Hello,

We make electronic governors for 5 to 60 hp engines and sell them through engine dealers. We need a 12 V electric linear actuator that pushes the fuel rack. If its current is cut, it must return to minimum fuel by itself within 0.1 s. We expect to take 1,200 a year, at no more than $95 each ex works.

Dealers will fit it to brackets already in the field. The pad is 69.85 mm square, with four M6 bolts on a 58 mm square and the rod in the middle. The rod needs a male M6 x 1 thread at least 14.7 mm long, with its tip 17.7 mm ahead of the pad at minimum fuel. A fitter must be able to hold it with a 5 mm wrench. Behind the pad there is 130 mm of depth. To the sides there is 40 mm from the centre line, or 45 mm where the leads come out. Please stay below 1.9 kg.

The stroke is 20.3 mm, within 0.6. The rod must push 33.5 N over the whole stroke for the few seconds of a start or load step, hot or cold, and reach 57.8 N when cold. It should move out at 255 mm/s. Our two-wire controller sends pulsed 12 V current: up to 6 A for those seconds, and 2.5 A for hours. It reads engine speed, not rod position, so each current must give one position. Steady power may be 18 W with the windings at 125 °C.

The engine shakes it, sprays it with oil and water, and surrounds it with air from -40 to +110 °C. It may sit rod up or rod down. The leads end in insulated male tabs, 6.35 x 0.81 mm, and must stand a 30 N tug. Dealers want a label of at least 65 x 20 mm.

Regards

The designer's answer:

**What the fuel rack asks for**

Three cases size the actuator:

- Load step: 33.5 N over 20.3 mm, or 0.68 J, for seconds.
- Running: 2.5 A for hours, at a position set by current alone.
- Stop: no current, and back within 0.1 s, also with the rod down.

At 255 mm/s the stroke takes 80 ms.

**Motor, moving coil or moving iron**

| Option | At the brief's limits | Result |
|---|---|---|
| Motor and screw, 4 mm lead | 255 mm/s needs 3,800 rpm. An 8 N return spring gives only 8 x 4 / 2π = 5 mN·m to spin it back, before friction | Rejected: the return depends on thread friction |
| Moving coil and magnets | 57.8 N at 5.9 A in 0.5 T needs 20 m of wire in the gap | Rejected: magnet cost, and leads that flex for life |
| Solenoid and spring | One moving body, fixed coil | Chosen |

A flat-faced solenoid would not do. At 2.5 A, across 23.3 mm, its 31 mm armature would pull about 1 N. The armature therefore slides into a pole whose wall grows from 0.5 mm at the tip to 4.15 mm over 24 mm. The wall saturates as the armature enters, which keeps the pull fairly level.

**Pull, copper and heat**

The pole wall's section grows from 51 to 467 mm² in 24 mm, or 17.3 mm² per mm. With the wall at about 1.8 T, pull ≈ ampere-turns x 1.8 x 0.0173.

The coil has 424 turns of 0.85 mm wire, in 8 layers of 53. Its 66 m have 2.03 ohms cold and 2.82 ohms at 125 °C.

| Current | Pull by that formula | Least pull estimated, with gap losses | Less spring at full stroke |
|---|---|---|---|
| 2.5 A, steady | 33 N | 24 N | 5.6 N |
| 4.2 A, hot, full voltage | 55 N | 50 N | 32 N |
| 5.9 A, cold, full voltage | 78 N | 76 N | 58 N |

Doubling the copper would cut the heat, but its 0.34 kg alone would take a 1.7 kg unit past 1.9 kg.

Behind its flared edge, the armature's hollow nose has 483 mm² of iron, just more than the pole's root. The shell has 733 mm², so it isn't the bottleneck.

**Keeping the armature central**

The radial gaps are 0.35 mm in front and 0.45 mm at the rear. I estimate that 0.05 mm off centre pulls 50 N sideways at 2.5 A. Plain bushes with a friction of 0.15 would then drag by 7.5 N, more than the 5.6 N left at full stroke. The rod therefore runs in two 6 x 12 x 19 mm ball bushings, 69 mm apart between centres.

At full current the worse bushing sees about 50 N, against an estimated 150 N allowed on the hardened 420 rod. The rear pole is 19 mm long. Half that length would double the flux density in its gap, and so double its side pull.

**Return spring and stops**

The spring has 1.1 mm wire and 5.5 active coils, for 0.5 N/mm. It gives 8.3 N at rest and 18.4 N at full stroke. On the 0.26 kg plunger, the mean 13.3 N gives 51 m/s², or 28 ms for a free return.

With the rod up, the plunger's weight adds 0.05 J to the spring's 0.27 J. A 3 mm rubber pad takes these 0.32 J in about 0.8 mm, a mean of 400 N; I allow a 1 kN peak. Four M2.5 screws hold the bearing carrier behind the pad, at 1,000 / (4 x 3.39) = 74 MPa. The cover takes none of it.

In front, a 3 mm brass washer keeps the armature from latching on the pole.

**Body shape**

The shell is 66 mm across at the front, which leaves 8 mm from each bolt's axis for an M6 washer. At the rear it widens to 69.85 mm. There the tapped holes have 2.3 mm of metal outside them at the seam and 1.5 mm at the end of their thread, where a straight 66 mm shell would leave 0.35 mm.

**Materials and processes at 1,200 a year**

Every $10,000 of tooling adds $8.30 to each of the first year's units. The $95 aim therefore rules out casting and drawing dies for the housing. Most metal pieces come from bar or tube in plain grades. Only bobbin and grommet need moulding tools; the coil needs a simple potting mould.

| Pieces | Material | Process and what it asks |
|---|---|---|
| Flange | S235, zinc | Milled; pocket and socket open to the rear |
| Shell, front pole | S235, zinc | Turned; 0.06 mm brazing gaps |
| Rear plate, armature | S235, zinc | Turned; fits that must agree are cut in one chucking |
| Bushing tube | Stainless 304 | Turned; bored after brazing |
| Cover, bearing carrier | Aluminium 6061-T6 | Turned |
| Rod | Stainless 420 | Turned, shank hardened and ground |
| Stop washer; spring seat | Brass C360; 11SMnPb30 | Turned |
| Return spring | Stainless 304 | Coiled |
| Return pad; grommet | FKM | Die cut; moulded |
| Bobbin | PPS-GF40 | Moulded, 0.55° draft |
| Lead clip | Stainless 304 | Laser cut and bent |
| Label | PET | Die cut |

Flange, tube, pole and shell are copper brazed together, which also anneals the iron. The bushing seat and the shell's rear register are then bored in one set-up, so furnace distortion doesn't reach the bearings.

Bushings, rings, seals, screws, splices and terminals are bought.

**Leads**

No wire crosses the sliding joint. Both splices are buried in a potted lug, which also keys the coil. The leads leave outside the cover, by a grommet, and pass through a clip, which is there to keep a tug off the splices.

**Assembly and service**

1. Fit the front bushing, its ring and the stop washer in the brazed yoke.
2. Put the potted coil on the rear plate, slide both into the shell and screw the plate down.
3. Fit the lead clip.
4. Slide in rod, armature and spring from the rear.
5. Screw on the carrier with its bushing and pad.
6. Push on the cover, drive its three set screws, then press in the rod seal.

A dealer swaps the whole unit by four bolts, the rod's thread and two tabs. At the works, removing cover and carrier frees the plunger without disturbing the coil.

**Check against the brief**

| Target | Verdict |
|---|---|
| Pad, bolts, thread, tip | Met: 69.85 and 58 mm; thread 14.8 mm against 14.7 mm, end chamfers included; tip at 17.7 mm |
| 5 mm wrench | Met, with the rod drawn out: 4.9 mm across at the flat, for a wrench up to 3.4 mm thick; at rest the flat is inside the seal |
| Room | Met, loose leads aside: 116 of 130 mm deep; 34.9 of 40 mm to the sides, 40.1 of 45 mm at the lead clip |
| 1.9 kg | Met as drawn: 1.7 kg. The thicker wire makes it about 1.8 kg, to which the longer shell and the fuse have still to be added |
| Stroke 20.3 mm | Met as drawn: 37 - 16.7 = 20.3 mm between the stops; the tolerance is to be tested |
| 33.5 N over the stroke | Cold: about 54 N at the worst place with the rod up, to be tested. Hot, with the windings at 125 °C: missed, with about 31 N at full stroke, or 28 N rod up. Before release, the 424 turns must be of 0.95 mm wire: 50 x (0.95 / 0.85)² = 62 N of pull, which leaves about 41 N rod up, to be tested with the recut taper. It adds 0.08 kg of copper, needs a larger winding room and would draw 7.4 A at 24 °C and full voltage, or 9.8 A at -40 °C, so the controller's pulsing must hold it to 6 A |
| 57.8 N cold | About 65 N at the start of the stroke, rod up; to be tested |
| 255 mm/s | To be tested: 28 N moves the plunger through in 19 ms, leaving 60 ms for the current to build |
| Return in 0.1 s | Not shown, since the current takes time to die away: 424 turns x 467 mm² x 1.8 T link up to 0.36 Wb, and over 2.5 A x 2.03 ohms that is a time constant of about 70 ms behind a plain freewheel diode, or 88 ms with the thicker wire. The buyer must be asked for a faster clamp in the controller; then it is to be tested with the linkage. Rod down, the free plunger needs about 32 ms, and some 5 N is left at rest, or an estimated 2 N with a weak spring and hot air shut in the housing |
| One position per current | Missed as drawn: it is doubtful in the last 1.3 mm and in places at cold full current; without the pulsing, seal drag leaves a dead band of about 2 mm. Before release, the pole's taper must be recut so that the pull nowhere rises faster than the spring's 0.5 N/mm; what pull this costs has to be worked out |
| 18 W | To be tested: 2.5² x 2.82 = 17.6 W at 125 °C, but the wire's tolerance can use up that 2% margin; the thicker wire brings it to about 14 W |
| -40 to +110 °C, spray, shaking | To be tested, coil temperature above all. In 110 °C air, a rise of 15 K already brings the windings to 125 °C; the rise at 17.6 W has to be worked out, and the hot pull and power with it |
| Male tabs | Met in size: fully insulated, 6.35 x 0.81 mm. The nylon shroud's rating for 110 °C air must be confirmed with its maker, or another tab chosen |
| 30 N on the leads | Rearward, clip met: 125 MPa in bending beside the screw head, against 304's yield of about 205 MPa. Along the leads, not met with any margin: 30 N at 9 mm from the foot twists it to about 117 MPa in shear, and 304 yields at about 118 MPa, so the clip needs a thicker strip. Its grip on the leads is to be tested |
| Label | Met: 73 x 24 mm against 65 x 20 mm |
| $95 | Not costed; plain steel, bar stock and only two moulding tools serve it, but pieces and assembly must be priced before release |

Another point stays open: rod up at 2.5 A, only about 2.5 N is left for the linkage at full stroke, less whatever the recut taper costs. The buyer must be asked what the rack needs there; if it is more, the coil needs more turns.

One hazard remains too, as there is no thermal cut-out: cold full current makes 71 W, so the controller must limit its duration. With the thicker wire, a controller stuck at full voltage would make 89 W at 24 °C, or 118 W at -40 °C. Before release, the winding must get a thermal fuse, rated from the coil temperature test and potted in a larger lug; when it blows, the rod returns to minimum fuel.

None of the four changes due before release is in the model yet: it still has the old pole taper, the 0.85 mm wire in its smaller winding room, the smaller lug with no thermal fuse, and the 1 mm clip. For the thicker wire, up to 1.012 mm over its enamel, the room must grow from 49.1 x 7.3 mm to about 54.7 x 8.1 mm. The 0.8 mm of depth, taken from the shell's wall, would leave 0.1 mm between its bore and the plate screws' threads. The shell, these screws and the pieces behind the coil therefore have to be laid out anew.

design.py (build123d, millimetres) builds the pieces and their assembly, and ends with product, the parts list, where each made piece names the folder of its shop programs. Its other words: bodies: what moves as one, the first standing still; joins: how the copies of a body hold; joints: a tree, each at 0 in the pose drawn; flexible: thin and springy; stops: copies that meet at the end of a range; springs: their two ends; cables: drawn only; order: each copy with the way it comes from, and how far; show: about six seconds of the product at work; stands: false if it is held, hung or bolted down; mounted: what a wall, door or bench holds; in_place: wound, tied or threaded where it sits; yearly: how many are made in a year; spec: the ratings, loads, sizes and flows of such a product; drives: what moves each axis; tools: tool points with their payload.

FILE: design.py
"""DYNA 2500 linear governor actuator, 12 V: a proportional push solenoid with spring return."""
from math import cos, hypot, radians, sin, tan

from build123d import *

# A name that ends in _AT is a depth behind the mounting face. Round pieces have their origin in their front face.

STROKE = 20.3
LENGTH = 116                        # mounting face to the cover's end
BREAK, LEAD_IN = 0.3, 0.5           # chamfers on free edges, and where pieces go together
DRILL_POINT = 118

# Yoke: flange, shell, front pole and bushing tube are copper brazed in a furnace, which also anneals the iron.
# The bushing's seat and the shell's register are then bored in one set-up, true to the pole's bore
BRAZE_GAP = 0.06                    # on diameter

# Flange
FLANGE_W, FLANGE_T, CORNER, FLANGE_EDGE = 69.85, 7.62, 1, 0.5
BOLT_PITCH, BOLT_HOLE = 58, 6.5
SEAL_D, SEAL_AT = 13, 0.2
SEAL_W, SEAL_TIGHT, LIP_TIGHT = 5, 0.25, 0.2    # the seal's rubber-covered steel case is tight in its bore; its greased lip has no spring and drags about 0.6 N
LIP_AT = 5                          # behind the wrench flat, also while the return pad gives
ROD_PASSAGE = 8
POCKET_AT, SOCKET_AT = 5.4, 6       # floors of the ring pocket that locates the shell and of the socket that locates the bushing tube

# Shell
SHELL_D, BODY_D = 66, 69.85
CONE_AT, SEAM_AT, BODY_AT = 47, 59.5, 70
SHELL_BORE = 58.5
LABEL_W, LABEL_H, LABEL_T, LABEL_AT, LABEL_CORNER = 73, 24, 0.15, 17, 1.5
LABEL_R = SHELL_D / 2 + 0.02        # over its adhesive

# Magnet: the pole's tapered wall saturates as the armature enters, which keeps the pull level. The nose starts inside the lip
# and stops short of the floor, so that the pull has no peak at either end.
ARMATURE_D, ARMATURE_L, FRONT_GAP, REAR_GAP = 31, 48.5, 0.35, 0.45      # the gaps also vent the pole
POLE_BORE, REAR_BORE = ARMATURE_D + 2 * FRONT_GAP, ARMATURE_D + 2 * REAR_GAP
POLE_D, POLE_FLOOR_AT, OVERLAP = 40, 13.7, 1
POLE_LIP, KNEE_WALL, KNEE_L, POLE_TAPER_L = 0.5, 1.85, 8, 24    # the wall at the tip and where its taper eases
STOP_T, STOP_D, STOP_RECESS = 3, POLE_BORE - 0.15, 1
NOSE_AT = POLE_FLOOR_AT + STOP_T + STROKE
POLE_TIP_AT, TAIL_AT = NOSE_AT + OVERLAP, NOSE_AT + ARMATURE_L
REAR_POLE_AT = 44                   # a long rear pole keeps the flux in its gap thin: 0.05 off centre pulls under 50 N sideways
FLARE_D, FLARE_L, POCKET_D, POCKET_L = 25, 3, 18.6, 13      # hollow nose
WEB_L, HOLLOW_D = 21.5, 16                                  # the long hub stiffens the rod; hollow tail
WEB_AT = NOSE_AT + POCKET_L

# Rod
ROD_D, ROD_OUT, TIP_CHAMFER = 6, 17.7, 0.8
ROD_L = 130                         # still under all the rear bushing's balls at full stroke
THREAD_D, THREAD_PITCH, THREAD_L = 5.95, 1, 14.8            # M6 x 1 - 6g: its crests pass through the front bushing clear of the balls
RELIEF_D, RELIEF_L = 4.4, 2.2
FLAT_ACROSS, FLAT_L, LAND_L = 4.9, 3.4, 0.8                 # for a 5 mm wrench, with the rod drawn out; the land keeps it off the relief; far side
JOURNAL_D, ROD_SEAT_D = ROD_D - 0.01, ROD_D + 0.02          # runs in the bushings, pressed in the armature
E_GROOVE_D, E_RING_D, E_RING_T = 5, 11, 0.7                 # DIN 6799 - 5
E_GROOVE_W = E_RING_T + 0.05

# Ball bushings LM6 and their lugless snap rings SB 12
BUSHING_D, BUSHING_L, REAR_BUSHING_AT = 12, 19, 75
TUBE_D, TUBE_L = 15, 21.2           # non-magnetic; it carries the front bushing into the armature's nose
SNAP_GROOVE_D, SNAP_GROOVE_W, SNAP_T, SNAP_B = 12.4, 1.1, 1, 1.3

# Return spring: 0.5 N/mm, 8.3 N at rest and 18.4 N at full stroke
SPRING_WIRE, SPRING_D, SPRING_COILS, SPRING_FREE = 1.1, 17.8, 5.5, 50
STOP_BORE, STOP_RECESS_D = TUBE_D + 0.3, SPRING_D + 0.4
SEAT_D, SEAT_T, SEAT_PILOT_D, SEAT_L = 18.3, 0.8, 15.3, 1.8
SEAT_HOLE, SEAT_RECESS_D, SEAT_RECESS = 6.5, 11.5, 0.9                      # captures the rod's ring, DIN 6799 - 5, 11.3 across at most
SPRING_AT = POLE_FLOOR_AT + STOP_T - STOP_RECESS
SPRING_FITTED = WEB_AT - SEAT_T - SPRING_AT

# Rear plate
PLATE_AT, RECESS_D, RECESS_AT = 57.5, 54, 65
REGISTER_D, REGISTER_L = 36, 2                              # centres the carrier on the rear pole's bore
PLATE_SPIGOT_D = SHELL_BORE - 0.03
SCREW_CIRCLE, CARRIER_CIRCLE, SCREW_ANGLE, SCREWS = 62.8, 41.4, 45, 4   # plate to shell, carrier to plate
SCREW_D, SCREW_PITCH, SCREW_L, SCREW_HEAD_D, SCREW_KEY = 2.5, 0.45, 10, 4.5, 2  # ISO 4762 M2.5
SCREW_HOLE, SCREW_SINK_D, SCREW_SINK = 2.9, 5, 4.5
SCREW_TAP_DRILL, SCREW_TAPPED, SCREW_DRILLED = 2.05, 4.8, 5.8
DOWEL_D, DOWEL_L, DOWEL_IN, DOWEL_HOLE, DOWEL_HOLE_L = 2, 6, 3.5, 2.1, 3.5      # clocks the plate
SET_D, SET_PITCH, SET_L, SET_AT, SET_ANGLE, SETS = 2, 0.4, 8, 67.7, -55, 3      # ISO 4027 M2
SET_TIP_D = 0.4
SLOT_R, SLOT_L, SLOT_W = 31, 10, 6                          # lead exit; it stops short of the sealed seam
CHANNEL_R, CHANNEL_L, CHANNEL_W, CHANNEL_AT, CHANNEL_CORNER = 20.2, 12.8, 9.2, 62.4, 2.5    # takes the coil's lug

# Rear bearing carrier: screwed to the rear plate, it takes the return blow
PILOT_D, PILOT_L, RIM_D, RIM_T = REGISTER_D - 0.03, 1.8, 49.1, 6
BELL_D, BELL_MOUTH, BELL_BORE, BELL_FLOOR = 35.6, 32.8, 32.4, 3
BOSS_D, BOSS_AT, STEM_D, STEM_AT = 15, 72.9, 16, 96         # 1.4 clear of the armature
PAD_D, PAD_BORE, PAD_T = 27, BOSS_D - 0.6, 3                # gives 0.8 under the 1 kN of a free return
CARRIER_AT, BELL_AT = RECESS_AT - PILOT_L, TAIL_AT + PAD_T
O_CORD, O_SEAT_D, O_GROOVE_W, O_GROOVE_AT = 1.5, 47, 2, 67.5    # a 46 ring: stretched 2%, squeezed 20%, the groove filled to 74%

# Cover: it only keeps the weather out, and goes on at any angle
COVER_D, BARREL_AT, COVER_EDGE = 60, 110, 1.5
END_D, END_T, DIMPLE_D, DIMPLE = 35, 2.3, 19, 0.3
COVER_SPIGOT_D, COVER_SPIGOT_L = RECESS_D - 0.08, 4.8
COVER_MOUTH, RAMP_L = 49.4, 1.3                             # the O-ring's bore and its lead-in
COVER_WALL, NECK_AT, THIN_AT, DISH_AT, DISH_D = 1.5, 72, 107.5, 109.8, 34   # the thin barrel, and the cone inside the end
VEE_DEPTH, VEE_OFFSET = 0.9, 0.15   # the set screws' cones bear on the groove's front flank and draw the shoulder tight
SET_TIP_R = COVER_SPIGOT_D / 2 - VEE_DEPTH + VEE_OFFSET + SET_TIP_D / 2

# Coil: 8 layers of 53 turns of 0.85 mm wire, so that it starts and ends at the rear cheek; 66 m, 2.03 ohms at 24 C.
# Over its enamel the wire is 0.909 at most: the room takes 54 turns side by side, and 8 layers even where they cross.
WIRE_D, WINDING_D, WINDING_L, WRAP_T = 0.85, 57.2, 49.1, 0.2
BOBBIN_BORE, BARREL_D, CHEEK_T, BOBBIN_ROOT, DRAFT = POLE_D + 0.25, 42.6, 1.2, 0.3, 0.55
BOBBIN_D, BOBBIN_L = WINDING_D + 2 * WRAP_T, WINDING_L + 2 * CHEEK_T
WINDOW_R, WINDOW_L, WINDOW_W, SLIT_W = 22.1, 6.4, 1.7, 1.4  # the wire's start leaves by the window, its finish comes in along the slit
COIL_AT = PLATE_AT - BOBBIN_L
WINDING_AT = COIL_AT + CHEEK_T
# It is potted on its own, in a mould: a jacket, a cushion that the rear plate squeezes, and a lug that buries both splices and keys the coil
JACKET_D, CUSHION_BORE, CUSHION_T, LUG_PLAY = SHELL_BORE - 0.2, 54, 0.75, 0.2

# Leads, 18 AWG, in 200 C PTFE
LEAD_D, LEAD_BEND, LEAD_SIDES = 1.6, 4.8, (-1, 1)
LEAD_PITCH, LEAD_R, SPLICE_AT = 4, 32, 60.5
SPLICE_W, SPLICE_H, SPLICE_L, SPLICE_WALL, SPLICE_R = 2.8, 1.8, 4.3, 0.3, 23.6  # bare and as crimped, under 0.8 of potting
GROMMET_L, GROMMET_SQUEEZE, SNOUT_W, SNOUT_L = BODY_AT - CHANNEL_AT + LUG_PLAY, 0.7, 3.4, 1.5    # it reaches the lug
CLIP_ANGLE, CLIP_SCREW_R, CLIP_T, CLIP_W = 113, 32.4, 1, 7.5    # square to the flange's side and clear of the mounting bolts
CLIP_HEEL, CLIP_TOE, CLIP_DROP, CLIP_CURL, CLIP_HOLE = 2.1, 3.1, 9.5, 300, 2.2  # the cover stops the slanted heel from turning
CLIP_SLANT = CLIP_ANGLE - 90
CLIP_SCREW_D, CLIP_SCREW_PITCH, CLIP_SCREW_L = 2, 0.4, 4    # ISO 1580 M2
CLIP_TAP_DRILL, CLIP_TAPPED, CLIP_DRILLED = 1.6, 4, 5.2
LINER_WALL, LINER_L, LINER_SQUEEZE = 0.6, 8, 0.1            # cushions the leads in the clip
CURL_R = LEAD_D + LINER_WALL - LINER_SQUEEZE
CLIP_EYE = CLIP_TOE + 2 * CLIP_T + CURL_R                   # screw to the middle of the curl
PAST_BOLT = [((-21.3, 32, 35.5), (-0.1, -1, -0.25)), ((-23.3, 23.5, 31.5), (-0.5, -0.75, -0.45))]   # place and heading: 6 clear of the bolt's axis
SLEEVE_W, SLEEVE_H, SLEEVE_WALL = 9, 3.2, 0.3
SLEEVE_PATH = [(-31, 16.5, 25.5), (-36.5, 10.5, 22.8), (-44, 0.5, 21.5)]
SLEEVE_FACING = (-0.2, 0.7, -0.7)

# Fully insulated male tab, mating a 6.35 x 0.81 quick-connect receptacle
SHROUD_W, SHROUD_H, SHROUD_L, SHROUD_WALL, SHROUD_CORNER = 10.8, 6.5, 10, 0.6, 1.5
SHOULDER_L, CRIMP_D, CRIMP_L, FUNNEL_D, FUNNEL_L = 2.5, 3.4, 4.5, 4.6, 5
TAB_W, TAB_T, TAB_SUNK = 6.35, 0.81, 1.5
TERMINALS = [((-49, -8, 29), -123, 34, 2), ((-51.5, -6.5, 22), -126, 21, -43)]      # place, heading, rise, roll

DOWN = (Align.CENTER, Align.CENTER, Align.MAX)
UP = (Align.CENTER, Align.CENTER, Align.MIN)


def half_section(*corners):
    """The sketch of a round piece, from (diameter, depth) corners."""
    return Plane.XZ * Face(Wire.make_polygon([(d / 2, -depth) for d, depth in corners]))


def band(inner, outer, depth, length):
    """The sketch of a plain ring, groove or bore."""
    return half_section((inner, depth), (outer, depth), (outer, depth + length), (inner, depth + length))


def drilled(d, length):
    """The room of a blind hole, with the drill's point."""
    point = d / 2 / tan(radians(DRILL_POINT / 2))
    return Solid.revolve(half_section((0, 0), (d, 0), (d, length), (0, length + point)), 360, Axis.Z)


def rims(part, *corners):
    """The circular edges at (diameter, depth) corners."""
    return [e for e in part.edges().filter_by(GeomType.CIRCLE)
            if any(abs(2 * e.radius - d) < 1e-3 and abs(e.arc_center.Z + depth) < 1e-3 for d, depth in corners)]


def at(depth, x=0, y=0):
    """A place in the product, by its depth behind the mounting face."""
    return Pos(x, y, LENGTH - depth)


def around(radius, count, first):
    return [Rot(0, 0, first + k * 360 / count) * Pos(radius, 0, 0) for k in range(count)]


FROM_REAR = Rot(180, 0, 0)
FROM_OUTSIDE = Rot(0, 90, 0)
SCREW_PLACES = around(SCREW_CIRCLE / 2, SCREWS, SCREW_ANGLE)
CARRIER_PLACES = around(CARRIER_CIRCLE / 2, SCREWS, SCREW_ANGLE)
DOWEL_PLACE = Pos(SCREW_CIRCLE / 2, 0, 0)
CLIP_PLACE = Rot(0, 0, CLIP_ANGLE) * Pos(CLIP_SCREW_R, 0, 0) * Rot(0, 0, -CLIP_SLANT)


def make_flange():
    with BuildPart() as flange:
        with BuildSketch():
            Rectangle(FLANGE_W, FLANGE_W)
            chamfer(vertices(), CORNER)
        extrude(amount=-FLANGE_T)
        levels = flange.edges().group_by(Axis.Z)
        chamfer(levels[0] + levels[-1], FLANGE_EDGE)
        revolve(band(POLE_D, SHELL_D + BRAZE_GAP, POCKET_AT, FLANGE_T), Axis.Z, mode=Mode.SUBTRACT)
        revolve(half_section((0, 0), (SEAL_D, 0), (SEAL_D, SEAL_AT + SEAL_W), (ROD_PASSAGE, SEAL_AT + SEAL_W), (ROD_PASSAGE, SOCKET_AT),
                             (TUBE_D + BRAZE_GAP, SOCKET_AT), (TUBE_D + BRAZE_GAP, FLANGE_T), (0, FLANGE_T)), Axis.Z, mode=Mode.SUBTRACT)
        with GridLocations(BOLT_PITCH, BOLT_PITCH, 2, 2):
            Hole(BOLT_HOLE / 2)
        chamfer(rims(flange, (SEAL_D, 0), (BOLT_HOLE, 0), (BOLT_HOLE, FLANGE_T), (SHELL_D + BRAZE_GAP, FLANGE_T), (POLE_D, FLANGE_T),
                     (TUBE_D + BRAZE_GAP, FLANGE_T)), BREAK)
    return flange.part


def make_shell():
    length, cone = SEAM_AT - POCKET_AT, CONE_AT - POCKET_AT
    with BuildPart() as shell:
        revolve(half_section((SHELL_BORE, 0), (SHELL_D, 0), (SHELL_D, cone), (BODY_D, length), (SHELL_BORE, length)), Axis.Z)
        chamfer(rims(shell, (SHELL_BORE, length)), LEAD_IN)
        chamfer(rims(shell, (SHELL_D, 0)), BREAK)
        rear = Pos(0, 0, -length)
        with Locations([rear * place * FROM_REAR for place in SCREW_PLACES]):
            add(drilled(SCREW_TAP_DRILL, SCREW_DRILLED), mode=Mode.SUBTRACT)
            Hole(SCREW_D / 2, SCREW_TAPPED)
        with Locations(rear * DOWEL_PLACE * FROM_REAR):
            add(drilled(DOWEL_D, DOWEL_IN + 1), mode=Mode.SUBTRACT)
    return shell.part


def make_front_pole():
    floor, tip, hole = POLE_FLOOR_AT - FLANGE_T, POLE_TIP_AT - FLANGE_T, TUBE_D + BRAZE_GAP
    with BuildPart() as pole:
        revolve(half_section((hole, 0), (POLE_D, 0), (POLE_D, tip - POLE_TAPER_L), (POLE_BORE + 2 * KNEE_WALL, tip - KNEE_L),
                             (POLE_BORE + 2 * POLE_LIP, tip), (POLE_BORE, tip), (POLE_BORE, floor), (hole, floor)), Axis.Z)
        chamfer(rims(pole, (POLE_D, 0), (hole, 0), (hole, floor)), BREAK)
    return pole.part


def make_bushing_tube():
    with BuildPart() as tube:
        revolve(band(BUSHING_D, TUBE_D, 0, TUBE_L), Axis.Z)
        chamfer(rims(tube, (BUSHING_D, 0)), LEAD_IN)
        chamfer(rims(tube, (TUBE_D, 0), (TUBE_D, TUBE_L), (BUSHING_D, TUBE_L)), BREAK)
        revolve(band(0, SNAP_GROOVE_D, BUSHING_L, SNAP_GROOVE_W), Axis.Z, mode=Mode.SUBTRACT)
    return tube.part


def make_rear_plate():
    """The rear pole, and the plate that closes the shell."""
    face, seam, floor, length = (depth - REAR_POLE_AT for depth in (PLATE_AT, SEAM_AT, RECESS_AT, BODY_AT))
    with BuildPart() as plate:
        revolve(half_section((REAR_BORE, 0), (POLE_D, 0), (POLE_D, face), (PLATE_SPIGOT_D, face), (PLATE_SPIGOT_D, seam), (BODY_D, seam),
                             (BODY_D, length), (RECESS_D, length), (RECESS_D, floor), (REGISTER_D, floor), (REGISTER_D, floor - REGISTER_L),
                             (REAR_BORE, floor - REGISTER_L)), Axis.Z)
        chamfer(rims(plate, (POLE_D, 0), (RECESS_D, length), (REAR_BORE, floor - REGISTER_L)), LEAD_IN)
        chamfer(rims(plate, (PLATE_SPIGOT_D, face), (BODY_D, length), (REAR_BORE, 0), (REGISTER_D, floor)), BREAK)
        rear = Pos(0, 0, -length)
        with Locations([rear * place * FROM_REAR for place in SCREW_PLACES]):
            CounterBoreHole(SCREW_HOLE / 2, SCREW_SINK_D / 2, SCREW_SINK)
        with Locations([Pos(0, 0, -floor) * place * FROM_REAR for place in CARRIER_PLACES]):
            add(drilled(SCREW_TAP_DRILL, SCREW_DRILLED), mode=Mode.SUBTRACT)
            Hole(SCREW_D / 2, SCREW_TAPPED)
        with Locations(rear * CLIP_PLACE * FROM_REAR):
            add(drilled(CLIP_TAP_DRILL, CLIP_DRILLED), mode=Mode.SUBTRACT)
            Hole(CLIP_SCREW_D / 2, CLIP_TAPPED)
        with Locations(Pos(0, 0, -seam) * DOWEL_PLACE):
            add(drilled(DOWEL_HOLE, DOWEL_HOLE_L), mode=Mode.SUBTRACT)
        with Locations([Pos(0, 0, REAR_POLE_AT - SET_AT) * place * FROM_OUTSIDE for place in around(BODY_D / 2, SETS, SET_ANGLE)]):
            Cylinder(SET_D / 2, (BODY_D - RECESS_D) / 2 + 1, align=DOWN, mode=Mode.SUBTRACT)
        with BuildSketch(Plane.XY.offset(-length)):
            with Locations((0, SLOT_R)):
                SlotOverall(SLOT_L, SLOT_W)
        extrude(amount=GROMMET_L, mode=Mode.SUBTRACT)
        with BuildSketch(Plane.XY.offset(-face)):
            with Locations((0, CHANNEL_R + CHANNEL_L / 2)):
                RectangleRounded(CHANNEL_W, CHANNEL_L, CHANNEL_CORNER)
        extrude(amount=PLATE_AT - CHANNEL_AT, mode=Mode.SUBTRACT)
    return plate.part


def make_cover():
    front = BODY_AT - COVER_SPIGOT_L
    neck, thin, dish, barrel, end, vee = (depth - front for depth in (NECK_AT, THIN_AT, DISH_AT, BARREL_AT, LENGTH, SET_AT + VEE_OFFSET))
    with BuildPart() as cover:
        revolve(half_section((COVER_MOUTH + 2 * LEAD_IN, 0), (COVER_SPIGOT_D, 0), (COVER_SPIGOT_D, COVER_SPIGOT_L), (COVER_D, COVER_SPIGOT_L),
                             (COVER_D, barrel - COVER_EDGE), (COVER_D - 2 * COVER_EDGE, barrel), (END_D, end), (0, end), (0, end - END_T),
                             (DISH_D, end - END_T), (COVER_MOUTH, dish), (COVER_MOUTH, RAMP_L)), Axis.Z)
        chamfer(rims(cover, (COVER_SPIGOT_D, 0)), BREAK)
        revolve(band(0, COVER_D - 2 * COVER_WALL, neck, thin - neck), Axis.Z, mode=Mode.SUBTRACT)
        revolve(half_section((COVER_SPIGOT_D, vee - VEE_DEPTH), (COVER_SPIGOT_D, vee + VEE_DEPTH), (COVER_SPIGOT_D - 2 * VEE_DEPTH, vee)),
                Axis.Z, mode=Mode.SUBTRACT)
        revolve(band(0, DIMPLE_D, end - DIMPLE, DIMPLE), Axis.Z, mode=Mode.SUBTRACT)
    return cover.part


def make_bearing_carrier():
    """A bell over the armature's tail, with the rear bushing in a boss on its floor."""
    boss, bushing, floor, end = (depth - CARRIER_AT for depth in (BOSS_AT, REAR_BUSHING_AT, BELL_AT, STEM_AT))
    rim, back, seat = PILOT_L + RIM_T, floor + BELL_FLOOR, bushing + BUSHING_L
    with BuildPart() as carrier:
        revolve(half_section((BELL_MOUTH, 0), (PILOT_D, 0), (PILOT_D, PILOT_L), (RIM_D, PILOT_L), (RIM_D, rim), (BELL_D, rim), (BELL_D, back),
                             (STEM_D, back), (STEM_D, end), (ROD_PASSAGE, end), (ROD_PASSAGE, seat), (BUSHING_D, seat), (BUSHING_D, boss),
                             (BELL_MOUTH, boss)), Axis.Z)
        revolve(band(BOSS_D, BELL_BORE, boss, floor - boss), Axis.Z, mode=Mode.SUBTRACT)
        chamfer(rims(carrier, (RIM_D, rim), (BELL_D, back), (STEM_D, end)), LEAD_IN)
        chamfer(rims(carrier, (PILOT_D, 0), (BELL_MOUTH, 0), (RIM_D, PILOT_L), (BUSHING_D, boss), (BOSS_D, boss)), BREAK)
        revolve(band(0, SNAP_GROOVE_D, bushing - SNAP_GROOVE_W, SNAP_GROOVE_W), Axis.Z, mode=Mode.SUBTRACT)
        revolve(band(O_SEAT_D, RIM_D, O_GROOVE_AT - CARRIER_AT, O_GROOVE_W), Axis.Z, mode=Mode.SUBTRACT)
        with Locations(CARRIER_PLACES):
            Hole(SCREW_HOLE / 2)
    return carrier.part


def make_armature():
    hollow = POCKET_L + WEB_L
    with BuildPart() as armature:
        revolve(half_section((FLARE_D, 0), (ARMATURE_D, 0), (ARMATURE_D, ARMATURE_L), (HOLLOW_D, ARMATURE_L), (HOLLOW_D, hollow),
                             (ROD_D, hollow), (ROD_D, POCKET_L), (POCKET_D, POCKET_L), (POCKET_D, FLARE_L)), Axis.Z)
        chamfer(rims(armature, (ARMATURE_D, ARMATURE_L), (HOLLOW_D, ARMATURE_L)), LEAD_IN)
        chamfer(rims(armature, (ARMATURE_D, 0), (ROD_D, POCKET_L)), BREAK)
    return armature.part


def make_rod():
    shoulder, seat = THREAD_L + RELIEF_L, ROD_OUT + WEB_AT
    with BuildPart() as rod:
        revolve(half_section((0, 0), (THREAD_D, 0), (THREAD_D, THREAD_L), (RELIEF_D, THREAD_L), (RELIEF_D, shoulder), (JOURNAL_D, shoulder),
                             (JOURNAL_D, seat - E_GROOVE_W), (E_GROOVE_D, seat - E_GROOVE_W), (E_GROOVE_D, seat), (ROD_SEAT_D, seat),
                             (ROD_SEAT_D, seat + WEB_L), (JOURNAL_D, seat + WEB_L), (JOURNAL_D, ROD_L), (0, ROD_L)), Axis.Z)
        chamfer(rims(rod, (THREAD_D, 0)), TIP_CHAMFER)
        chamfer(rims(rod, (JOURNAL_D, ROD_L)), LEAD_IN)
        chamfer(rims(rod, (JOURNAL_D, shoulder), (THREAD_D, THREAD_L)), BREAK)
        with Locations((0, FLAT_ACROSS - JOURNAL_D / 2, -shoulder - LAND_L)):
            Box(ROD_D, ROD_D, FLAT_L, align=(Align.CENTER, Align.MIN, Align.MAX), mode=Mode.SUBTRACT)
    return rod.part


def make_stop_washer():
    with BuildPart() as washer:
        revolve(band(STOP_BORE, STOP_D, 0, STOP_T), Axis.Z)
        revolve(band(0, STOP_RECESS_D, STOP_T - STOP_RECESS, STOP_RECESS), Axis.Z, mode=Mode.SUBTRACT)
        chamfer(rims(washer, (STOP_D, 0), (STOP_BORE, 0)), LEAD_IN)
        chamfer(rims(washer, (STOP_RECESS_D, STOP_T)), BREAK)
    return washer.part


def make_spring_seat():
    with BuildPart() as seat:
        revolve(band(SEAT_HOLE, SEAT_PILOT_D, 0, SEAT_L), Axis.Z)
        revolve(band(SEAT_HOLE, SEAT_D, SEAT_L - SEAT_T, SEAT_T), Axis.Z)
        revolve(band(0, SEAT_RECESS_D, SEAT_L - SEAT_RECESS, SEAT_RECESS), Axis.Z, mode=Mode.SUBTRACT)
        chamfer(rims(seat, (SEAT_PILOT_D, 0), (SEAT_D, SEAT_L)), BREAK)
    return seat.part


def make_return_spring():
    with BuildPart() as spring:
        Cylinder(SPRING_D / 2, SPRING_FITTED, align=UP)
        Hole(SPRING_D / 2 - SPRING_WIRE)
    return spring.part


def make_return_pad():
    with BuildPart() as pad:
        revolve(band(PAD_BORE, PAD_D, 0, PAD_T), Axis.Z)
    return pad.part


def winding_room():
    """The sketch of the room between the bobbin's cheeks, which thin away from the parting."""
    reach, front, rear = BOBBIN_D / 2 + 1, -CHEEK_T, CHEEK_T - BOBBIN_L
    lean = reach * tan(radians(DRAFT))
    with BuildSketch(Plane.XZ) as room:
        Polygon((-reach, rear - lean), (0, rear), (reach, rear - lean), (reach, front + lean), (0, front), (-reach, front + lean), align=None)
    return room.sketch


def cheek_openings():
    """The sketch of the wire's window and slit in the bobbin's rear cheek."""
    with BuildSketch(Plane.XY.offset(-BOBBIN_L)) as openings:
        with Locations((0, WINDOW_R)):
            SlotOverall(WINDOW_L, WINDOW_W)
            Rectangle(SLIT_W, BOBBIN_D / 2 + 1 - WINDOW_R, align=(Align.CENTER, Align.MIN))
    return openings.sketch


def make_bobbin():
    slope, saddle = tan(radians(DRAFT)), SPLICE_AT - SPLICE_H / 2 - COIL_AT
    mouth = BOBBIN_BORE + BOBBIN_L * slope
    with BuildPart() as bobbin:
        Cylinder(BOBBIN_D / 2, BOBBIN_L, align=DOWN)
        extrude(winding_room(), amount=BOBBIN_D, both=True, mode=Mode.SUBTRACT)
        Cylinder(BARREL_D / 2, BOBBIN_L, align=DOWN)
        fillet(bobbin.edges().filter_by(GeomType.ELLIPSE).filter_by(lambda e: hypot((e @ 0.5).X, (e @ 0.5).Y) < BARREL_D / 2 + 1), BOBBIN_ROOT)
        revolve(half_section((0, 0), (mouth, 0), (BOBBIN_BORE, BOBBIN_L / 2), (mouth, BOBBIN_L), (0, BOBBIN_L)), Axis.Z, mode=Mode.SUBTRACT)
        extrude(cheek_openings(), amount=CHEEK_T + 0.5, dir=(0, 0, 1), mode=Mode.SUBTRACT)
        with BuildSketch(Plane.XY.offset(-BOBBIN_L)):   # a post under each splice
            with Locations([(side * LEAD_PITCH / 2, SPLICE_R + SPLICE_L / 2) for side in LEAD_SIDES]):
                RectangleRounded(SPLICE_W - 2 * SPLICE_WALL, SPLICE_L, 0.5)
        extrude(amount=saddle - BOBBIN_L, dir=(0, 0, -1))
    return bobbin.part


def make_grommet():
    with BuildPart() as grommet:
        with BuildSketch():
            SlotOverall(SLOT_L + GROMMET_SQUEEZE, SLOT_W + GROMMET_SQUEEZE)
        extrude(amount=GROMMET_L)
        chamfer(grommet.edges().group_by(Axis.Z)[-1], LEAD_IN)
        with BuildSketch():
            with Locations((0, LEAD_R - SLOT_R)):
                SlotCenterToCenter(LEAD_PITCH, SNOUT_W)
        extrude(amount=-SNOUT_L)
        with Locations((0, LEAD_R - SLOT_R)), GridLocations(LEAD_PITCH, 0, 2, 1):
            Hole(LEAD_D / 2)
        with BuildSketch(Plane.YZ):     # a throat that the leads bend over
            with Locations((LEAD_R - SLOT_R - LEAD_BEND, BODY_AT - SPLICE_AT - LEAD_BEND)):
                Rectangle(LEAD_BEND + LEAD_D / 2, LEAD_BEND, align=Align.MIN)
                Circle(LEAD_BEND - LEAD_D / 2, mode=Mode.SUBTRACT)
        extrude(amount=(LEAD_PITCH + LEAD_D) / 2, both=True, mode=Mode.SUBTRACT)
    return grommet.part


def make_lead_clip():
    """A foot under the screw, a leg, and a curl closed on the liner round both leads."""
    mid = CLIP_T / 2
    with BuildPart() as clip:
        with BuildSketch(Plane.XZ):
            with BuildLine() as strip:
                foot = Line((-CLIP_W, -mid), (CLIP_TOE, -mid))
                knee = JernArc(foot @ 1, foot % 1, CLIP_T + mid, -90)
                leg = Line(knee @ 1, ((knee @ 1).X, -CLIP_DROP))
                JernArc(leg @ 1, leg % 1, CURL_R + mid, CLIP_CURL)
            trace(strip.line, CLIP_T)
        extrude(amount=CLIP_W / 2, both=True)
        slant = radians(CLIP_SLANT)
        split(bisect_by=Plane((-CLIP_HEEL / cos(slant), 0, 0), z_dir=(cos(slant), sin(slant), 0)))
        Hole(CLIP_HOLE / 2)
    return clip.part


def make_clip_liner():
    with BuildPart() as liner:
        Cylinder(LEAD_D + LINER_WALL, LINER_L)
        Hole(LEAD_D)
    return liner.part


def make_label():
    with BuildPart() as label:
        with BuildSketch(Plane.YZ):
            with Locations((LABEL_R, 0)):
                Rectangle(LABEL_T, LABEL_H, align=(Align.MIN, Align.MAX))
        revolve(axis=Axis.Z, revolution_arc=LABEL_W / radians(LABEL_R + LABEL_T / 2))
        fillet(label.edges().filter_by(lambda e: abs(e.length - LABEL_T) < 1e-3), LABEL_CORNER)
    return label.part


def make_winding():
    with BuildPart() as winding:
        revolve(band(BARREL_D, WINDING_D, 0, WINDING_L), Axis.Z)
        fillet(winding.edges().filter_by(GeomType.CIRCLE).filter_by(lambda e: e.radius < WINDING_D / 2 - 1), WIRE_D / 2)
    return winding.part


def make_coil_wrap():
    with BuildPart() as wrap:
        revolve(band(WINDING_D, WINDING_D + 2 * WRAP_T, 0, WINDING_L), Axis.Z)
    return wrap.part


def make_potting():
    """As cast round the coil, with its origin in the mounting face."""
    with BuildPart() as potting:
        revolve(band(BOBBIN_D, JACKET_D, COIL_AT, BOBBIN_L), Axis.Z)
        revolve(band(CUSHION_BORE, JACKET_D, COIL_AT - CUSHION_T, CUSHION_T), Axis.Z)
        chamfer(rims(potting, (JACKET_D, COIL_AT - CUSHION_T)), BREAK)
        with BuildSketch(Plane.XY.offset(-PLATE_AT)):
            with Locations((0, CHANNEL_R + CHANNEL_L / 2)):
                RectangleRounded(CHANNEL_W - 2 * LUG_PLAY, CHANNEL_L - 2 * LUG_PLAY, CHANNEL_CORNER - LUG_PLAY)
        extrude(amount=PLATE_AT - CHANNEL_AT + LUG_PLAY)
        revolve(band(JACKET_D, BODY_D, PLATE_AT, SEAM_AT + LUG_PLAY / 2 - PLATE_AT), Axis.Z, mode=Mode.SUBTRACT)
        add([Pos(0, 0, -COIL_AT) * make_bobbin(), *[Pos(0, 0, -LENGTH) * place * make_splice(True) for place in SPLICE_PLACES]], mode=Mode.SUBTRACT)
        with BuildSketch(Plane.XZ.offset(LEAD_BEND - LEAD_R)):      # round the leads, from the splices into the grommet
            with Locations([(side * LEAD_PITCH / 2, -SPLICE_AT) for side in LEAD_SIDES]):
                Circle(LEAD_D / 2)
        revolve(axis=Axis((0, LEAD_R - LEAD_BEND, -SPLICE_AT - LEAD_BEND), (-1, 0, 0)), revolution_arc=90, mode=Mode.SUBTRACT)
    return potting.part


def make_ball_bushing():
    """LM6, with the two ring grooves of its outer sleeve."""
    with BuildPart() as bushing:
        revolve(band(ROD_D, BUSHING_D, 0, BUSHING_L), Axis.Z)
        chamfer(rims(bushing, (BUSHING_D, 0), (BUSHING_D, BUSHING_L), (ROD_D, 0), (ROD_D, BUSHING_L)), BREAK)
        for depth in (2.75, BUSHING_L - 3.85):
            revolve(band(11.5, BUSHING_D, depth, 1.1), Axis.Z, mode=Mode.SUBTRACT)
    return bushing.part


def make_snap_ring():
    with BuildPart() as ring:
        revolve(band(SNAP_GROOVE_D - 2 * SNAP_B, SNAP_GROOVE_D, 0, SNAP_T), Axis.Z, revolution_arc=325)
    return ring.part


def make_rod_ring():
    """DIN 6799 E-ring: the shoulder that the armature is pressed against."""
    with BuildPart() as ring:
        with BuildSketch():
            Circle(E_RING_D / 2)
            Circle(E_GROOVE_D / 2, mode=Mode.SUBTRACT)
            Polygon((0, -2.05), (2, -2.05), (E_RING_D / 2, -2.9), (E_RING_D / 2, 2.9), (2, 2.05), (0, 2.05), align=None, mode=Mode.SUBTRACT)
        extrude(amount=E_RING_T)
    return ring.part


def make_rod_seal():
    """Open side out, with a dust collar; a thin lip at its back grips the rod behind the wrench flat."""
    case = SEAL_D + SEAL_TIGHT
    with BuildPart() as seal:
        revolve(half_section((case, 0), (case, SEAL_W), (8.8, SEAL_W), (8.4, 4.3), (6.6, SEAL_W), (ROD_D - LIP_TIGHT, LIP_AT - SEAL_AT), (6.8, 3.6),
                             (6.4, 2.6), (ROD_D, 0), (6.6, 0), (7.4, 2), (9.2, 2.2), (9.8, 3.8), (11, 3.8), (11.6, 0)), Axis.Z)
        chamfer(rims(seal, (case, SEAL_W)), BREAK)
    return seal.part


def make_cover_seal():
    with BuildPart() as ring:
        Torus((O_SEAT_D + O_CORD) / 2, O_CORD / 2)
    return ring.part


def make_plate_screw():
    """ISO 4762 socket cap screw."""
    with BuildPart() as screw:
        Cylinder(SCREW_HEAD_D / 2, SCREW_D, align=UP)
        Cylinder(SCREW_D / 2, SCREW_L, align=DOWN)
        chamfer(rims(screw, (SCREW_HEAD_D, -SCREW_D), (SCREW_D, SCREW_L)), BREAK)
        with BuildSketch(Plane.XY.offset(SCREW_D)):
            RegularPolygon(SCREW_KEY / 2, 6, major_radius=False)
        extrude(amount=-1.4, mode=Mode.SUBTRACT)
    return screw.part


def make_set_screw():
    """ISO 4027 set screw with a cone point."""
    with BuildPart() as screw:
        revolve(band(0, SET_D, 0, SET_L), Axis.Z)
        chamfer(rims(screw, (SET_D, SET_L)), (SET_D - SET_TIP_D) / 2)
        with BuildSketch():
            RegularPolygon(0.45, 6, major_radius=False)
        extrude(amount=-1.7, mode=Mode.SUBTRACT)
    return screw.part


def make_clip_screw():
    """ISO 1580 slotted pan head screw."""
    with BuildPart() as screw:
        Cylinder(2, 1.3, align=UP)
        fillet(screw.edges().sort_by(Axis.Z)[-1], 0.6)
        Cylinder(CLIP_SCREW_D / 2, CLIP_SCREW_L, align=DOWN)
        chamfer(rims(screw, (CLIP_SCREW_D, CLIP_SCREW_L)), BREAK)
        with Locations((0, 0, 0.7)):
            Box(5, 0.6, 1, rotation=(0, 0, 45), align=UP, mode=Mode.SUBTRACT)
    return screw.part


def make_dowel():
    with BuildPart() as dowel:
        Cylinder(DOWEL_D / 2, DOWEL_L, align=UP)
        chamfer(dowel.edges().filter_by(GeomType.CIRCLE), 0.2)
    return dowel.part


def make_splice(filled=False):
    with BuildPart() as splice:
        with BuildSketch():
            RectangleRounded(SPLICE_W, SPLICE_H, 2 * SPLICE_WALL)
            if not filled:
                RectangleRounded(SPLICE_W - 2 * SPLICE_WALL, SPLICE_H - 2 * SPLICE_WALL, SPLICE_WALL, mode=Mode.SUBTRACT)
        extrude(amount=-SPLICE_L)
    return splice.part


def sleeve_frames(count):
    """Planes across the sleeve, with x along its width."""
    path = Edge.make_spline([Vector(p) for p in SLEEVE_PATH])
    steps = [k / (count - 1) for k in range(count)]
    return [Plane(path @ t, x_dir=Vector(SLEEVE_FACING).cross(path % t), z_dir=path % t) for t in steps]


def make_sleeve():
    with BuildPart() as sleeve:
        for wall, mode in ((0, Mode.ADD), (SLEEVE_WALL, Mode.SUBTRACT)):
            with BuildSketch(*sleeve_frames(9)):
                SlotOverall(SLEEVE_W - 2 * wall, SLEEVE_H - 2 * wall)
            loft(mode=mode)
    return sleeve.part


def make_terminal_shroud():
    """The lead comes in at the origin, along x."""
    shoulder = FUNNEL_L + CRIMP_L
    back = shoulder + SHOULDER_L
    with BuildPart() as shroud:
        with BuildSketch(Plane.YZ.offset(back)) as outline:
            Rectangle(SHROUD_W, SHROUD_H)
            chamfer(vertices().group_by(Axis.Y)[-1], SHROUD_CORNER)
        extrude(amount=SHROUD_L)
        extrude(outline.sketch, amount=-SHOULDER_L, taper=25)
        with BuildSketch(Plane.YZ.offset(back)):
            add(outline.sketch_local)
            offset(amount=-SHROUD_WALL, kind=Kind.INTERSECTION)
        extrude(amount=SHROUD_L, mode=Mode.SUBTRACT)
        with BuildSketch():
            Polygon((0, 0), (back, 0), (back, CRIMP_D / 2), (FUNNEL_L + 0.7, CRIMP_D / 2), (FUNNEL_L, FUNNEL_D / 2), (0, FUNNEL_D / 2), align=None)
        revolve(axis=Axis.X)
        with BuildSketch():
            Polygon((0, 0), (back, 0), (back, CRIMP_D / 2 - SHROUD_WALL), (FUNNEL_L, CRIMP_D / 2 - SHROUD_WALL),
                    (FUNNEL_L - 1, FUNNEL_D / 2 - SHROUD_WALL), (0, FUNNEL_D / 2 - SHROUD_WALL), align=None)
        revolve(axis=Axis.X, mode=Mode.SUBTRACT)
    return shroud.part


def make_terminal_tab():
    back = FUNNEL_L + CRIMP_L + SHOULDER_L
    with BuildPart() as tab:
        with BuildSketch(Plane.XY.offset(-TAB_T / 2)):
            with Locations((back, 0)):
                Rectangle(SHROUD_L - TAB_SUNK, TAB_W, align=(Align.MIN, Align.CENTER))
            chamfer(vertices().group_by(Axis.X)[-1], 0.9)
            with Locations((back + SHROUD_L - TAB_SUNK - 4, 0)):
                Circle(0.85, mode=Mode.SUBTRACT)
        extrude(amount=TAB_T)
        with BuildSketch(Plane.YZ.offset(FUNNEL_L)):
            Circle(CRIMP_D / 2 - SHROUD_WALL)
        extrude(amount=back - FUNNEL_L)
        with BuildSketch(Plane.YZ.offset(FUNNEL_L)):
            Circle(LEAD_D / 2)
        extrude(amount=CRIMP_L, mode=Mode.SUBTRACT)
    return tab.part


SPLICE_PLACES = [at(SPLICE_AT, side * LEAD_PITCH / 2, SPLICE_R) * Rot(90, 0, 0) for side in LEAD_SIDES]
TERMINAL_PLACES = [Pos(place) * Rot(0, 0, heading) * Rot(0, -rise, 0) * Rot(roll, 0, 0) for place, heading, rise, roll in TERMINALS]


def way(place, point, direction):
    """A point of a cable and its direction there, given in a piece's coordinates."""
    start = (place * Pos(point)).position
    return ["frame", list(start), list((place * Pos(Vector(point) + Vector(direction))).position - start)]


def coil_start():
    """From the first layer through the bobbin's window into a splice."""
    x, r, bend = -LEAD_PITCH / 2, BARREL_D / 2 + WIRE_D * 0.6, 3 * WIRE_D
    return [way(at(WINDING_AT + WINDING_L - 1), (x, r, 0), (0, 0, -1)),
            way(at(SPLICE_AT), (x, r, bend), (0, 0, -1)),
            way(at(SPLICE_AT), (x, r + bend, 0), (0, 1, 0)),
            way(at(SPLICE_AT), (x, SPLICE_R + SPLICE_L / 2, 0), (0, 1, 0))]


def coil_finish():
    """From the last layer inward along the bobbin's slit, and round into the other splice."""
    x, slit = LEAD_PITCH / 2, PLATE_AT - CHEEK_T / 2
    return [way(at(slit), (0, (WINDING_D - WIRE_D) / 2, 0), (0, -1, 0)),
            way(at(slit), (0, SPLICE_R, 0), (0, -1, 0)),
            way(at((slit + SPLICE_AT) / 2), (x / 2, WINDOW_R - WIRE_D / 3, 0), (x, 0, slit - SPLICE_AT)),
            way(at(SPLICE_AT), (x, SPLICE_R, 0), (0, 1, 0)),
            way(at(SPLICE_AT), (x, SPLICE_R + SPLICE_L / 2, 0), (0, 1, 0))]


def lead_root(side):
    """From a splice through the lug into the grommet."""
    x = side * LEAD_PITCH / 2
    return [way(at(SPLICE_AT), (x, SPLICE_R + SPLICE_L / 2, 0), (0, 1, 0)),
            way(at(SPLICE_AT), (x, LEAD_R - LEAD_BEND, 0), (0, 1, 0)),
            way(at(SPLICE_AT), (x, LEAD_R, -LEAD_BEND), (0, 0, -1))]


def lead(side, terminal):
    """On through grommet and clip, inside a mounting bolt, and through the sleeve into a terminal."""
    x, stack, swing = side * LEAD_PITCH / 2, -side * LEAD_D / 2, LEAD_BEND * sin(radians(45))
    return [*lead_root(side),
            way(at(BODY_AT), (x, LEAD_R, -SNOUT_L), (0, 0, -1)),
            way(at(BODY_AT), (x, LEAD_R + LEAD_BEND - swing, -SNOUT_L - swing), (0, 1, -1)),
            *[way(at(BODY_AT) * CLIP_PLACE, (CLIP_EYE, y, stack - CLIP_DROP), (0, 1, 0)) for y in (-CLIP_W / 2, CLIP_W / 2)],
            *[way(Pos(0, 0, stack), place, heading) for place, heading in PAST_BOLT],
            *[way(frame.location, (1.1 * stack, 0, 0), (0, 0, 1)) for frame in sleeve_frames(3)],
            way(terminal, (0, 0, 0), (1, 0, 0)),
            way(terminal, (FUNNEL_L + CRIMP_L, 0, 0), (1, 0, 0))]

if __name__ == "__main__":
    bushing, snap_ring, plate_screw, set_screw = make_ball_bushing(), make_snap_ring(), make_plate_screw(), make_set_screw()
    splice, shroud, tab = make_splice(), make_terminal_shroud(), make_terminal_tab()
    label_turn = 180 - LABEL_W / radians(LABEL_R) / 2
    assembly = Compound(children=[
        at(0) * make_flange(),  # Flange-1
        at(POCKET_AT) * make_shell(),  # Shell-1
        at(FLANGE_T) * make_front_pole(),  # Front pole-1
        at(SOCKET_AT) * make_bushing_tube(),  # Bushing tube-1
        at(REAR_POLE_AT) * make_rear_plate(),  # Rear plate-1
        at(BODY_AT - COVER_SPIGOT_L) * make_cover(),  # Cover-1
        at(CARRIER_AT) * make_bearing_carrier(),  # Bearing carrier-1
        at(NOSE_AT) * make_armature(),  # Armature-1
        at(-ROD_OUT) * make_rod(),  # Rod-1
        at(WEB_AT) * make_rod_ring(),  # Rod ring-1
        at(WEB_AT - SEAT_L) * make_spring_seat(),  # Spring seat-1
        at(WEB_AT - SEAT_T) * make_return_spring(),  # Return spring-1
        at(POLE_FLOOR_AT) * make_stop_washer(),  # Stop washer-1
        at(TAIL_AT) * make_return_pad(),  # Return pad-1
        at(SOCKET_AT) * bushing,  # Ball bushing-1
        at(REAR_BUSHING_AT) * bushing,  # Ball bushing-2
        at(SOCKET_AT + BUSHING_L) * snap_ring,  # Snap ring-1
        at(REAR_BUSHING_AT - SNAP_T) * snap_ring,  # Snap ring-2
        at(SEAL_AT) * make_rod_seal(),  # Rod seal-1
        at(O_GROOVE_AT + O_GROOVE_W / 2) * make_cover_seal(),  # Cover seal-1
        at(COIL_AT) * make_bobbin(),  # Bobbin-1
        at(WINDING_AT) * make_winding(),  # Winding-1
        at(WINDING_AT) * make_coil_wrap(),  # Coil wrap-1
        at(0) * make_potting(),  # Potting-1
        *[at(BODY_AT - SCREW_SINK) * place * FROM_REAR * plate_screw for place in SCREW_PLACES],  # Plate screw
        *[at(RECESS_AT + RIM_T) * place * FROM_REAR * plate_screw for place in CARRIER_PLACES],  # Carrier screw
        *[at(SET_AT) * place * FROM_OUTSIDE * set_screw for place in around(SET_TIP_R + SET_L, SETS, SET_ANGLE)],  # Set screw
        at(SEAM_AT - DOWEL_IN + DOWEL_L) * DOWEL_PLACE * make_dowel(),  # Dowel-1
        at(BODY_AT, 0, SLOT_R) * make_grommet(),  # Grommet-1
        at(BODY_AT) * CLIP_PLACE * make_lead_clip(),  # Lead clip-1
        at(BODY_AT + CLIP_DROP) * CLIP_PLACE * Pos(CLIP_EYE, 0, 0) * Rot(90, 0, 0) * make_clip_liner(),  # Clip liner-1
        at(BODY_AT + CLIP_T) * CLIP_PLACE * FROM_REAR * make_clip_screw(),  # Clip screw-1
        *[place * splice for place in SPLICE_PLACES],  # Splice
        Pos(0, 0, 0) * make_sleeve(),  # Sleeve-1
        *[place * shroud for place in TERMINAL_PLACES],  # Terminal shroud
        *[place * tab for place in TERMINAL_PLACES],  # Terminal tab
        at(LABEL_AT) * Rot(0, 0, label_turn) * make_label(),  # Label-1
    ])

IRON = "mild steel S235"
TERMINAL = "AMP 2-520103-2 fully insulated male tab terminal 6.35 x 0.81, 22-18 AWG, 10 A"
REAR, FRONT = [0, 0, -1], [0, 0, 1]
STEADY_PULL, STALL_PULL = 24, 75

product = {
    "name": "DYNA 2500 linear governor actuator, 12 V",
    "yearly": 1200,
    "pieces": {
        "Flange": {"folder": "flange", "material": IRON, "finish": "zinc steel"},
        "Shell": {"folder": "shell", "material": IRON, "finish": "zinc steel"},
        "Front pole": {"folder": "front_pole", "material": IRON, "finish": "zinc steel"},
        "Bushing tube": {"folder": "bushing_tube", "material": "stainless steel 304", "finish": "stainless steel"},
        "Rear plate": {"folder": "rear_plate", "material": IRON, "finish": "zinc steel"},
        "Armature": {"folder": "armature", "material": IRON, "finish": "zinc steel"},
        "Cover": {"folder": "cover", "material": "aluminium 6061-T6", "finish": "aluminium"},
        "Bearing carrier": {"folder": "bearing_carrier", "material": "aluminium 6061-T6", "finish": "aluminium"},
        "Rod": {"folder": "rod", "material": "stainless steel 420", "finish": "stainless steel"},
        "Stop washer": {"folder": "stop_washer", "material": "brass C360", "finish": "brass"},
        "Spring seat": {"folder": "spring_seat", "material": "free-cutting steel 11SMnPb30", "finish": "zinc steel"},
        "Return spring": {"folder": "return_spring", "material": "stainless steel 304", "finish": "stainless steel"},
        # All FKM is of the low-temperature grade
        "Return pad": {"folder": "return_pad", "material": "rubber FKM", "finish": "black rubber"},
        "Bobbin": {"folder": "bobbin", "material": "PPS-GF40", "finish": "black plastic"},
        "Grommet": {"folder": "grommet", "material": "rubber FKM", "finish": "black rubber"},
        "Lead clip": {"folder": "lead_clip", "material": "stainless steel 304", "finish": "stainless steel"},
        "Label": {"folder": "label", "material": "PET", "finish": "white plastic", "flexible": True},
        "Winding": {"bought": "enamelled copper wire 0.85 mm, grade 1, class 200, 66 m, wound to a coil of 424 turns, 12 V 2.5 A 2.03 ohm",
                    "material": "copper", "finish": "copper", "grams": 338},
        "Coil wrap": {"bought": "glass cloth tape 0.2 x 49, class H", "material": "fabric", "finish": "#d9c9a0 plastic", "grams": 2},
        "Potting": {"bought": "silicone potting compound, 200 C", "material": "silicone", "finish": "#b5553c plastic", "grams": 6},
        # Both bushings and the seal's lip are greased for life, with a light PFPE grease for -60 to 200 C
        "Ball bushing": {"bought": "linear ball bushing LM6, 6 x 12 x 19, steel cage", "material": "bearing steel 100Cr6", "finish": "steel", "grams": 8},
        "Snap ring": {"bought": "snap ring SB 12, circlip for a 12 mm bore", "material": "spring steel", "finish": "blackened steel", "grams": 0.3,
                      "flexible": True},
        "Rod ring": {"bought": "DIN6799 5"},
        "Rod seal": {"bought": "rod lip seal 6 x 13 x 5, double lip, low-friction, low-temperature FKM", "material": "rubber FKM", "finish": "black rubber", "grams": 0.7},
        "Cover seal": {"bought": "ORING 46x1.5", "material": "rubber FKM"},
        # All twelve screws go in with high-temperature thread locker, against the engine's shaking
        "Plate screw": {"bought": "ISO4762 M2.5x10"},
        "Carrier screw": {"bought": "ISO4762 M2.5x10"},
        "Set screw": {"bought": "ISO 4027 cone point set screw M2x8", "material": "steel", "finish": "blackened steel", "grams": 0.15,
                      "threads": [{"male": True, "d": SET_D, "pitch": SET_PITCH, "from": [0, 0, 0], "to": [0, 0, -SET_L]}]},
        "Clip screw": {"bought": "ISO 1580 slotted pan head screw M2x4", "material": "steel", "finish": "zinc steel", "grams": 0.2,
                       "threads": [{"male": True, "d": CLIP_SCREW_D, "pitch": CLIP_SCREW_PITCH, "from": [0, 0, 0], "to": [0, 0, -CLIP_SCREW_L]}]},
        "Dowel": {"bought": "ISO2338 2x6"},
        "Splice": {"bought": "open-barrel crimp splice terminal, bare and serrated, for magnet wire and 18 AWG, 10 A", "material": "brass", "finish": "tin",
                   "grams": 0.1},
        "Clip liner": {"bought": "silicone cable sleeve 3.2 x 0.6, 8 long", "material": "silicone", "finish": "black rubber", "grams": 0.1},
        "Sleeve": {"bought": "polyolefin cable sleeve 6 mm, 135 C", "material": "TPE", "finish": "black rubber", "grams": 0.3,
                   "flexible": True},
        "Terminal shroud": {"bought": TERMINAL, "material": "PA6", "finish": "#a51d27 plastic", "grams": 0.5},
        "Terminal tab": {"bought": TERMINAL, "material": "brass", "finish": "tin", "grams": 0.6},
    },
    "bodies": {"frame": ["Flange-1"], "plunger": ["Rod-1", "Armature-1", "Rod ring-1", "Spring seat-1"]},
    "joins": [
        ["Shell-1", "Flange-1", "braze"], ["Front pole-1", "Flange-1", "braze"], ["Bushing tube-1", "Front pole-1", "braze"],
        ["Rod seal-1", "Flange-1", "press"], ["Dowel-1", "Shell-1", "press"], ["Armature-1", "Rod-1", "press"],
        ["Return pad-1", "Bearing carrier-1", "press"], ["Grommet-1", "Rear plate-1", "press"],
        ["Winding-1", "Bobbin-1", "linked"], ["Coil wrap-1", "Winding-1", "glue"],
        ["Splice-1", "Bobbin-1", "glue"], ["Splice-2", "Bobbin-1", "glue"], ["Label-1", "Shell-1", "glue"],
        ["Lead clip-1", "Clip liner-1", "crimp"],
        # Anaerobic sealant in both seams, metal still on metal; the screws hold them
        ["Rear plate-1", "Shell-1", "glue"], ["Bearing carrier-1", "Rear plate-1", "glue"],
    ],
    "joints": [{"name": "stroke", "type": "slide", "on": "frame", "moves": "plunger", "at": [0, 0, LENGTH], "axis": FRONT, "range": [0, STROKE]}],
    "stops": [{"joint": "stroke", "at": 0, "between": ["Armature-1", "Return pad-1"]},
              {"joint": "stroke", "at": STROKE, "between": ["Armature-1", "Stop washer-1"]}],
    "springs": [{"copy": "Return spring-1", "from": ["frame", [0, 0, LENGTH - SPRING_AT]], "to": ["plunger", [0, 0, LENGTH - SPRING_AT - SPRING_FITTED]]}],
    # Pull in N at            0    5   10   15   20 mm      left for the linkage, at the least
    #   steady, 2.5 A        31   27   26   25   24          6, without limit of time
    #   cold stall, 5.9 A    77   78   77   79   76         58
    #   against the spring    8   11   13   16   18
    "drives": [{"joint": "stroke", "by": ["Winding-1", "Armature-1"], "rated": STEADY_PULL, "peak": STALL_PULL, "speed": 255}],
    "tools": [{"on": "Rod-1", "at": [0, 0, LENGTH + ROD_OUT], "payload_kg": 3.4}],
    # One rail: 12 V PWM from the separate governor controller, 2.5 A steady and 5.9 A at stall; its fuse and freewheel diode are there.
    # One load, isolated from the case: tab 1, lead, splice, winding, splice, lead, tab 2. Leads and tabs bear 10 A.
    # No brake, encoder or board. To stop, the controller cuts the current and the spring returns the rod to minimum fuel.
    "cables": [*[{"d": LEAD_D, "finish": "#14328c plastic", "through": lead(side, place)} for side, place in zip(LEAD_SIDES, TERMINAL_PLACES)],
               *[{"d": WIRE_D, "finish": "copper", "through": tail} for tail in (coil_start(), coil_finish())]],
    "order": [
        {"group": "yoke", "steps": [{"put": ["Flange-1"]}, {"put": ["Bushing tube-1"], "from": REAR, "travel": 10},
                                    {"put": ["Front pole-1"], "from": REAR, "travel": 30}, {"put": ["Shell-1"], "from": REAR, "travel": 40}]},
        {"put": ["@yoke"]},                                     # brazed, bored, drilled and plated as one
        {"put": ["Ball bushing-1"], "from": REAR, "travel": 60},
        {"put": ["Snap ring-1"], "from": REAR, "travel": 40},
        {"put": ["Stop washer-1"], "from": REAR, "travel": 50},
        {"put": ["Dowel-1"], "from": REAR, "travel": 10},
        {"group": "coil", "steps": [{"put": ["Bobbin-1"]}, {"put": ["Winding-1"], "in_place": "wound"}, {"put": ["Coil wrap-1"], "in_place": "wound"},
                                    {"put": ["Splice-1", "Splice-2"], "from": REAR, "travel": 10},
                                    {"put": ["Potting-1"], "in_place": "poured"}]},     # under vacuum, in its mould, with both leads on
        # The coil goes on the rear pole in plain view, its lug into the channel; the leads are threaded through plate, grommet and liner
        {"group": "back", "steps": [{"put": ["Rear plate-1"]}, {"put": ["@coil"], "from": FRONT, "travel": 30},
                                    {"put": ["Grommet-1"], "from": REAR, "travel": 10}]},
        {"put": ["@back"], "from": REAR, "travel": 60},
        {"put": [f"Plate screw-{k + 1}" for k in range(SCREWS)], "from": REAR, "travel": 20},
        {"put": ["Lead clip-1"], "from": REAR, "travel": 10},
        {"put": ["Clip screw-1"], "from": REAR, "travel": 15},
        {"put": ["Clip liner-1"], "from": way(CLIP_PLACE, (0, 0, 0), (0, 1, 0))[2], "travel": 10},
        {"group": "plunger", "steps": [{"put": ["Rod-1"]}, {"put": ["Rod ring-1"], "from": [-1, 0, 0], "travel": 12},
                                       {"put": ["Armature-1"], "from": REAR, "travel": 70}, {"put": ["Spring seat-1"], "from": FRONT, "travel": 90},
                                       {"put": ["Return spring-1"], "from": FRONT, "travel": 90}]},
        {"put": ["@plunger"], "from": REAR, "travel": 100},
        {"group": "carrier", "steps": [{"put": ["Bearing carrier-1"]}, {"put": ["Ball bushing-2"], "from": FRONT, "travel": 40},
                                       {"put": ["Snap ring-2"], "from": FRONT, "travel": 20}, {"put": ["Return pad-1"], "from": FRONT, "travel": 30},
                                       {"put": ["Cover seal-1"], "from": REAR, "travel": 40}]},
        {"put": ["@carrier"], "from": REAR, "travel": 60},
        {"put": [f"Carrier screw-{k + 1}" for k in range(SCREWS)], "from": REAR, "travel": 40},
        {"put": ["Cover-1"], "from": REAR, "travel": 60},
        *[{"put": [f"Set screw-{k + 1}"], "from": list(place.position), "travel": 15} for k, place in enumerate(around(1, SETS, SET_ANGLE))],
        {"put": ["Rod seal-1"], "from": FRONT, "travel": 30},   # over a sleeve that covers thread and flat
        {"put": ["Sleeve-1"], "in_place": "threaded"},
        *[{"put": [f"Terminal shroud-{k + 1}", f"Terminal tab-{k + 1}"], "from": way(place, (0, 0, 0), (1, 0, 0))[2], "travel": 30}
          for k, place in enumerate(TERMINAL_PLACES)],
        {"put": ["Label-1"], "from": [0, -1, 0], "travel": 30},
    ],
    "show": [{"move": {"stroke": STROKE}, "seconds": 1.2}, {"move": {"stroke": 7}, "seconds": 1.1}, {"move": {"stroke": 15}, "seconds": 0.9},
             {"move": {"stroke": 11}, "seconds": 0.7}, {"move": {"stroke": 13}, "seconds": 0.7}, {"move": {"stroke": 0}, "seconds": 1.4}],
    "stands": False,
    "mounted": ["Flange-1"],
    "spec": {"grams": 1700, "size": [None, None, LENGTH + ROD_OUT], "volts": 12, "watts": 18,
             "mates": [["Flange-1", "holes 58"], ["Rod-1", "M6"]],
             "work": [{"drive": "stroke", "by": "motor", "out": "stroke", "travel": STROKE, "newtons": 33.5, "rated": STALL_PULL}],      # at stall
             "loads": [{"joint": "stroke", "newtons": STALL_PULL}, {"on": "Rod-1", "newtons": 57.8, "way": REAR},
                       {"on": "Bearing carrier-1", "newtons": 1000, "way": REAR}, {"on": "Lead clip-1", "newtons": 30, "way": REAR}]},
}
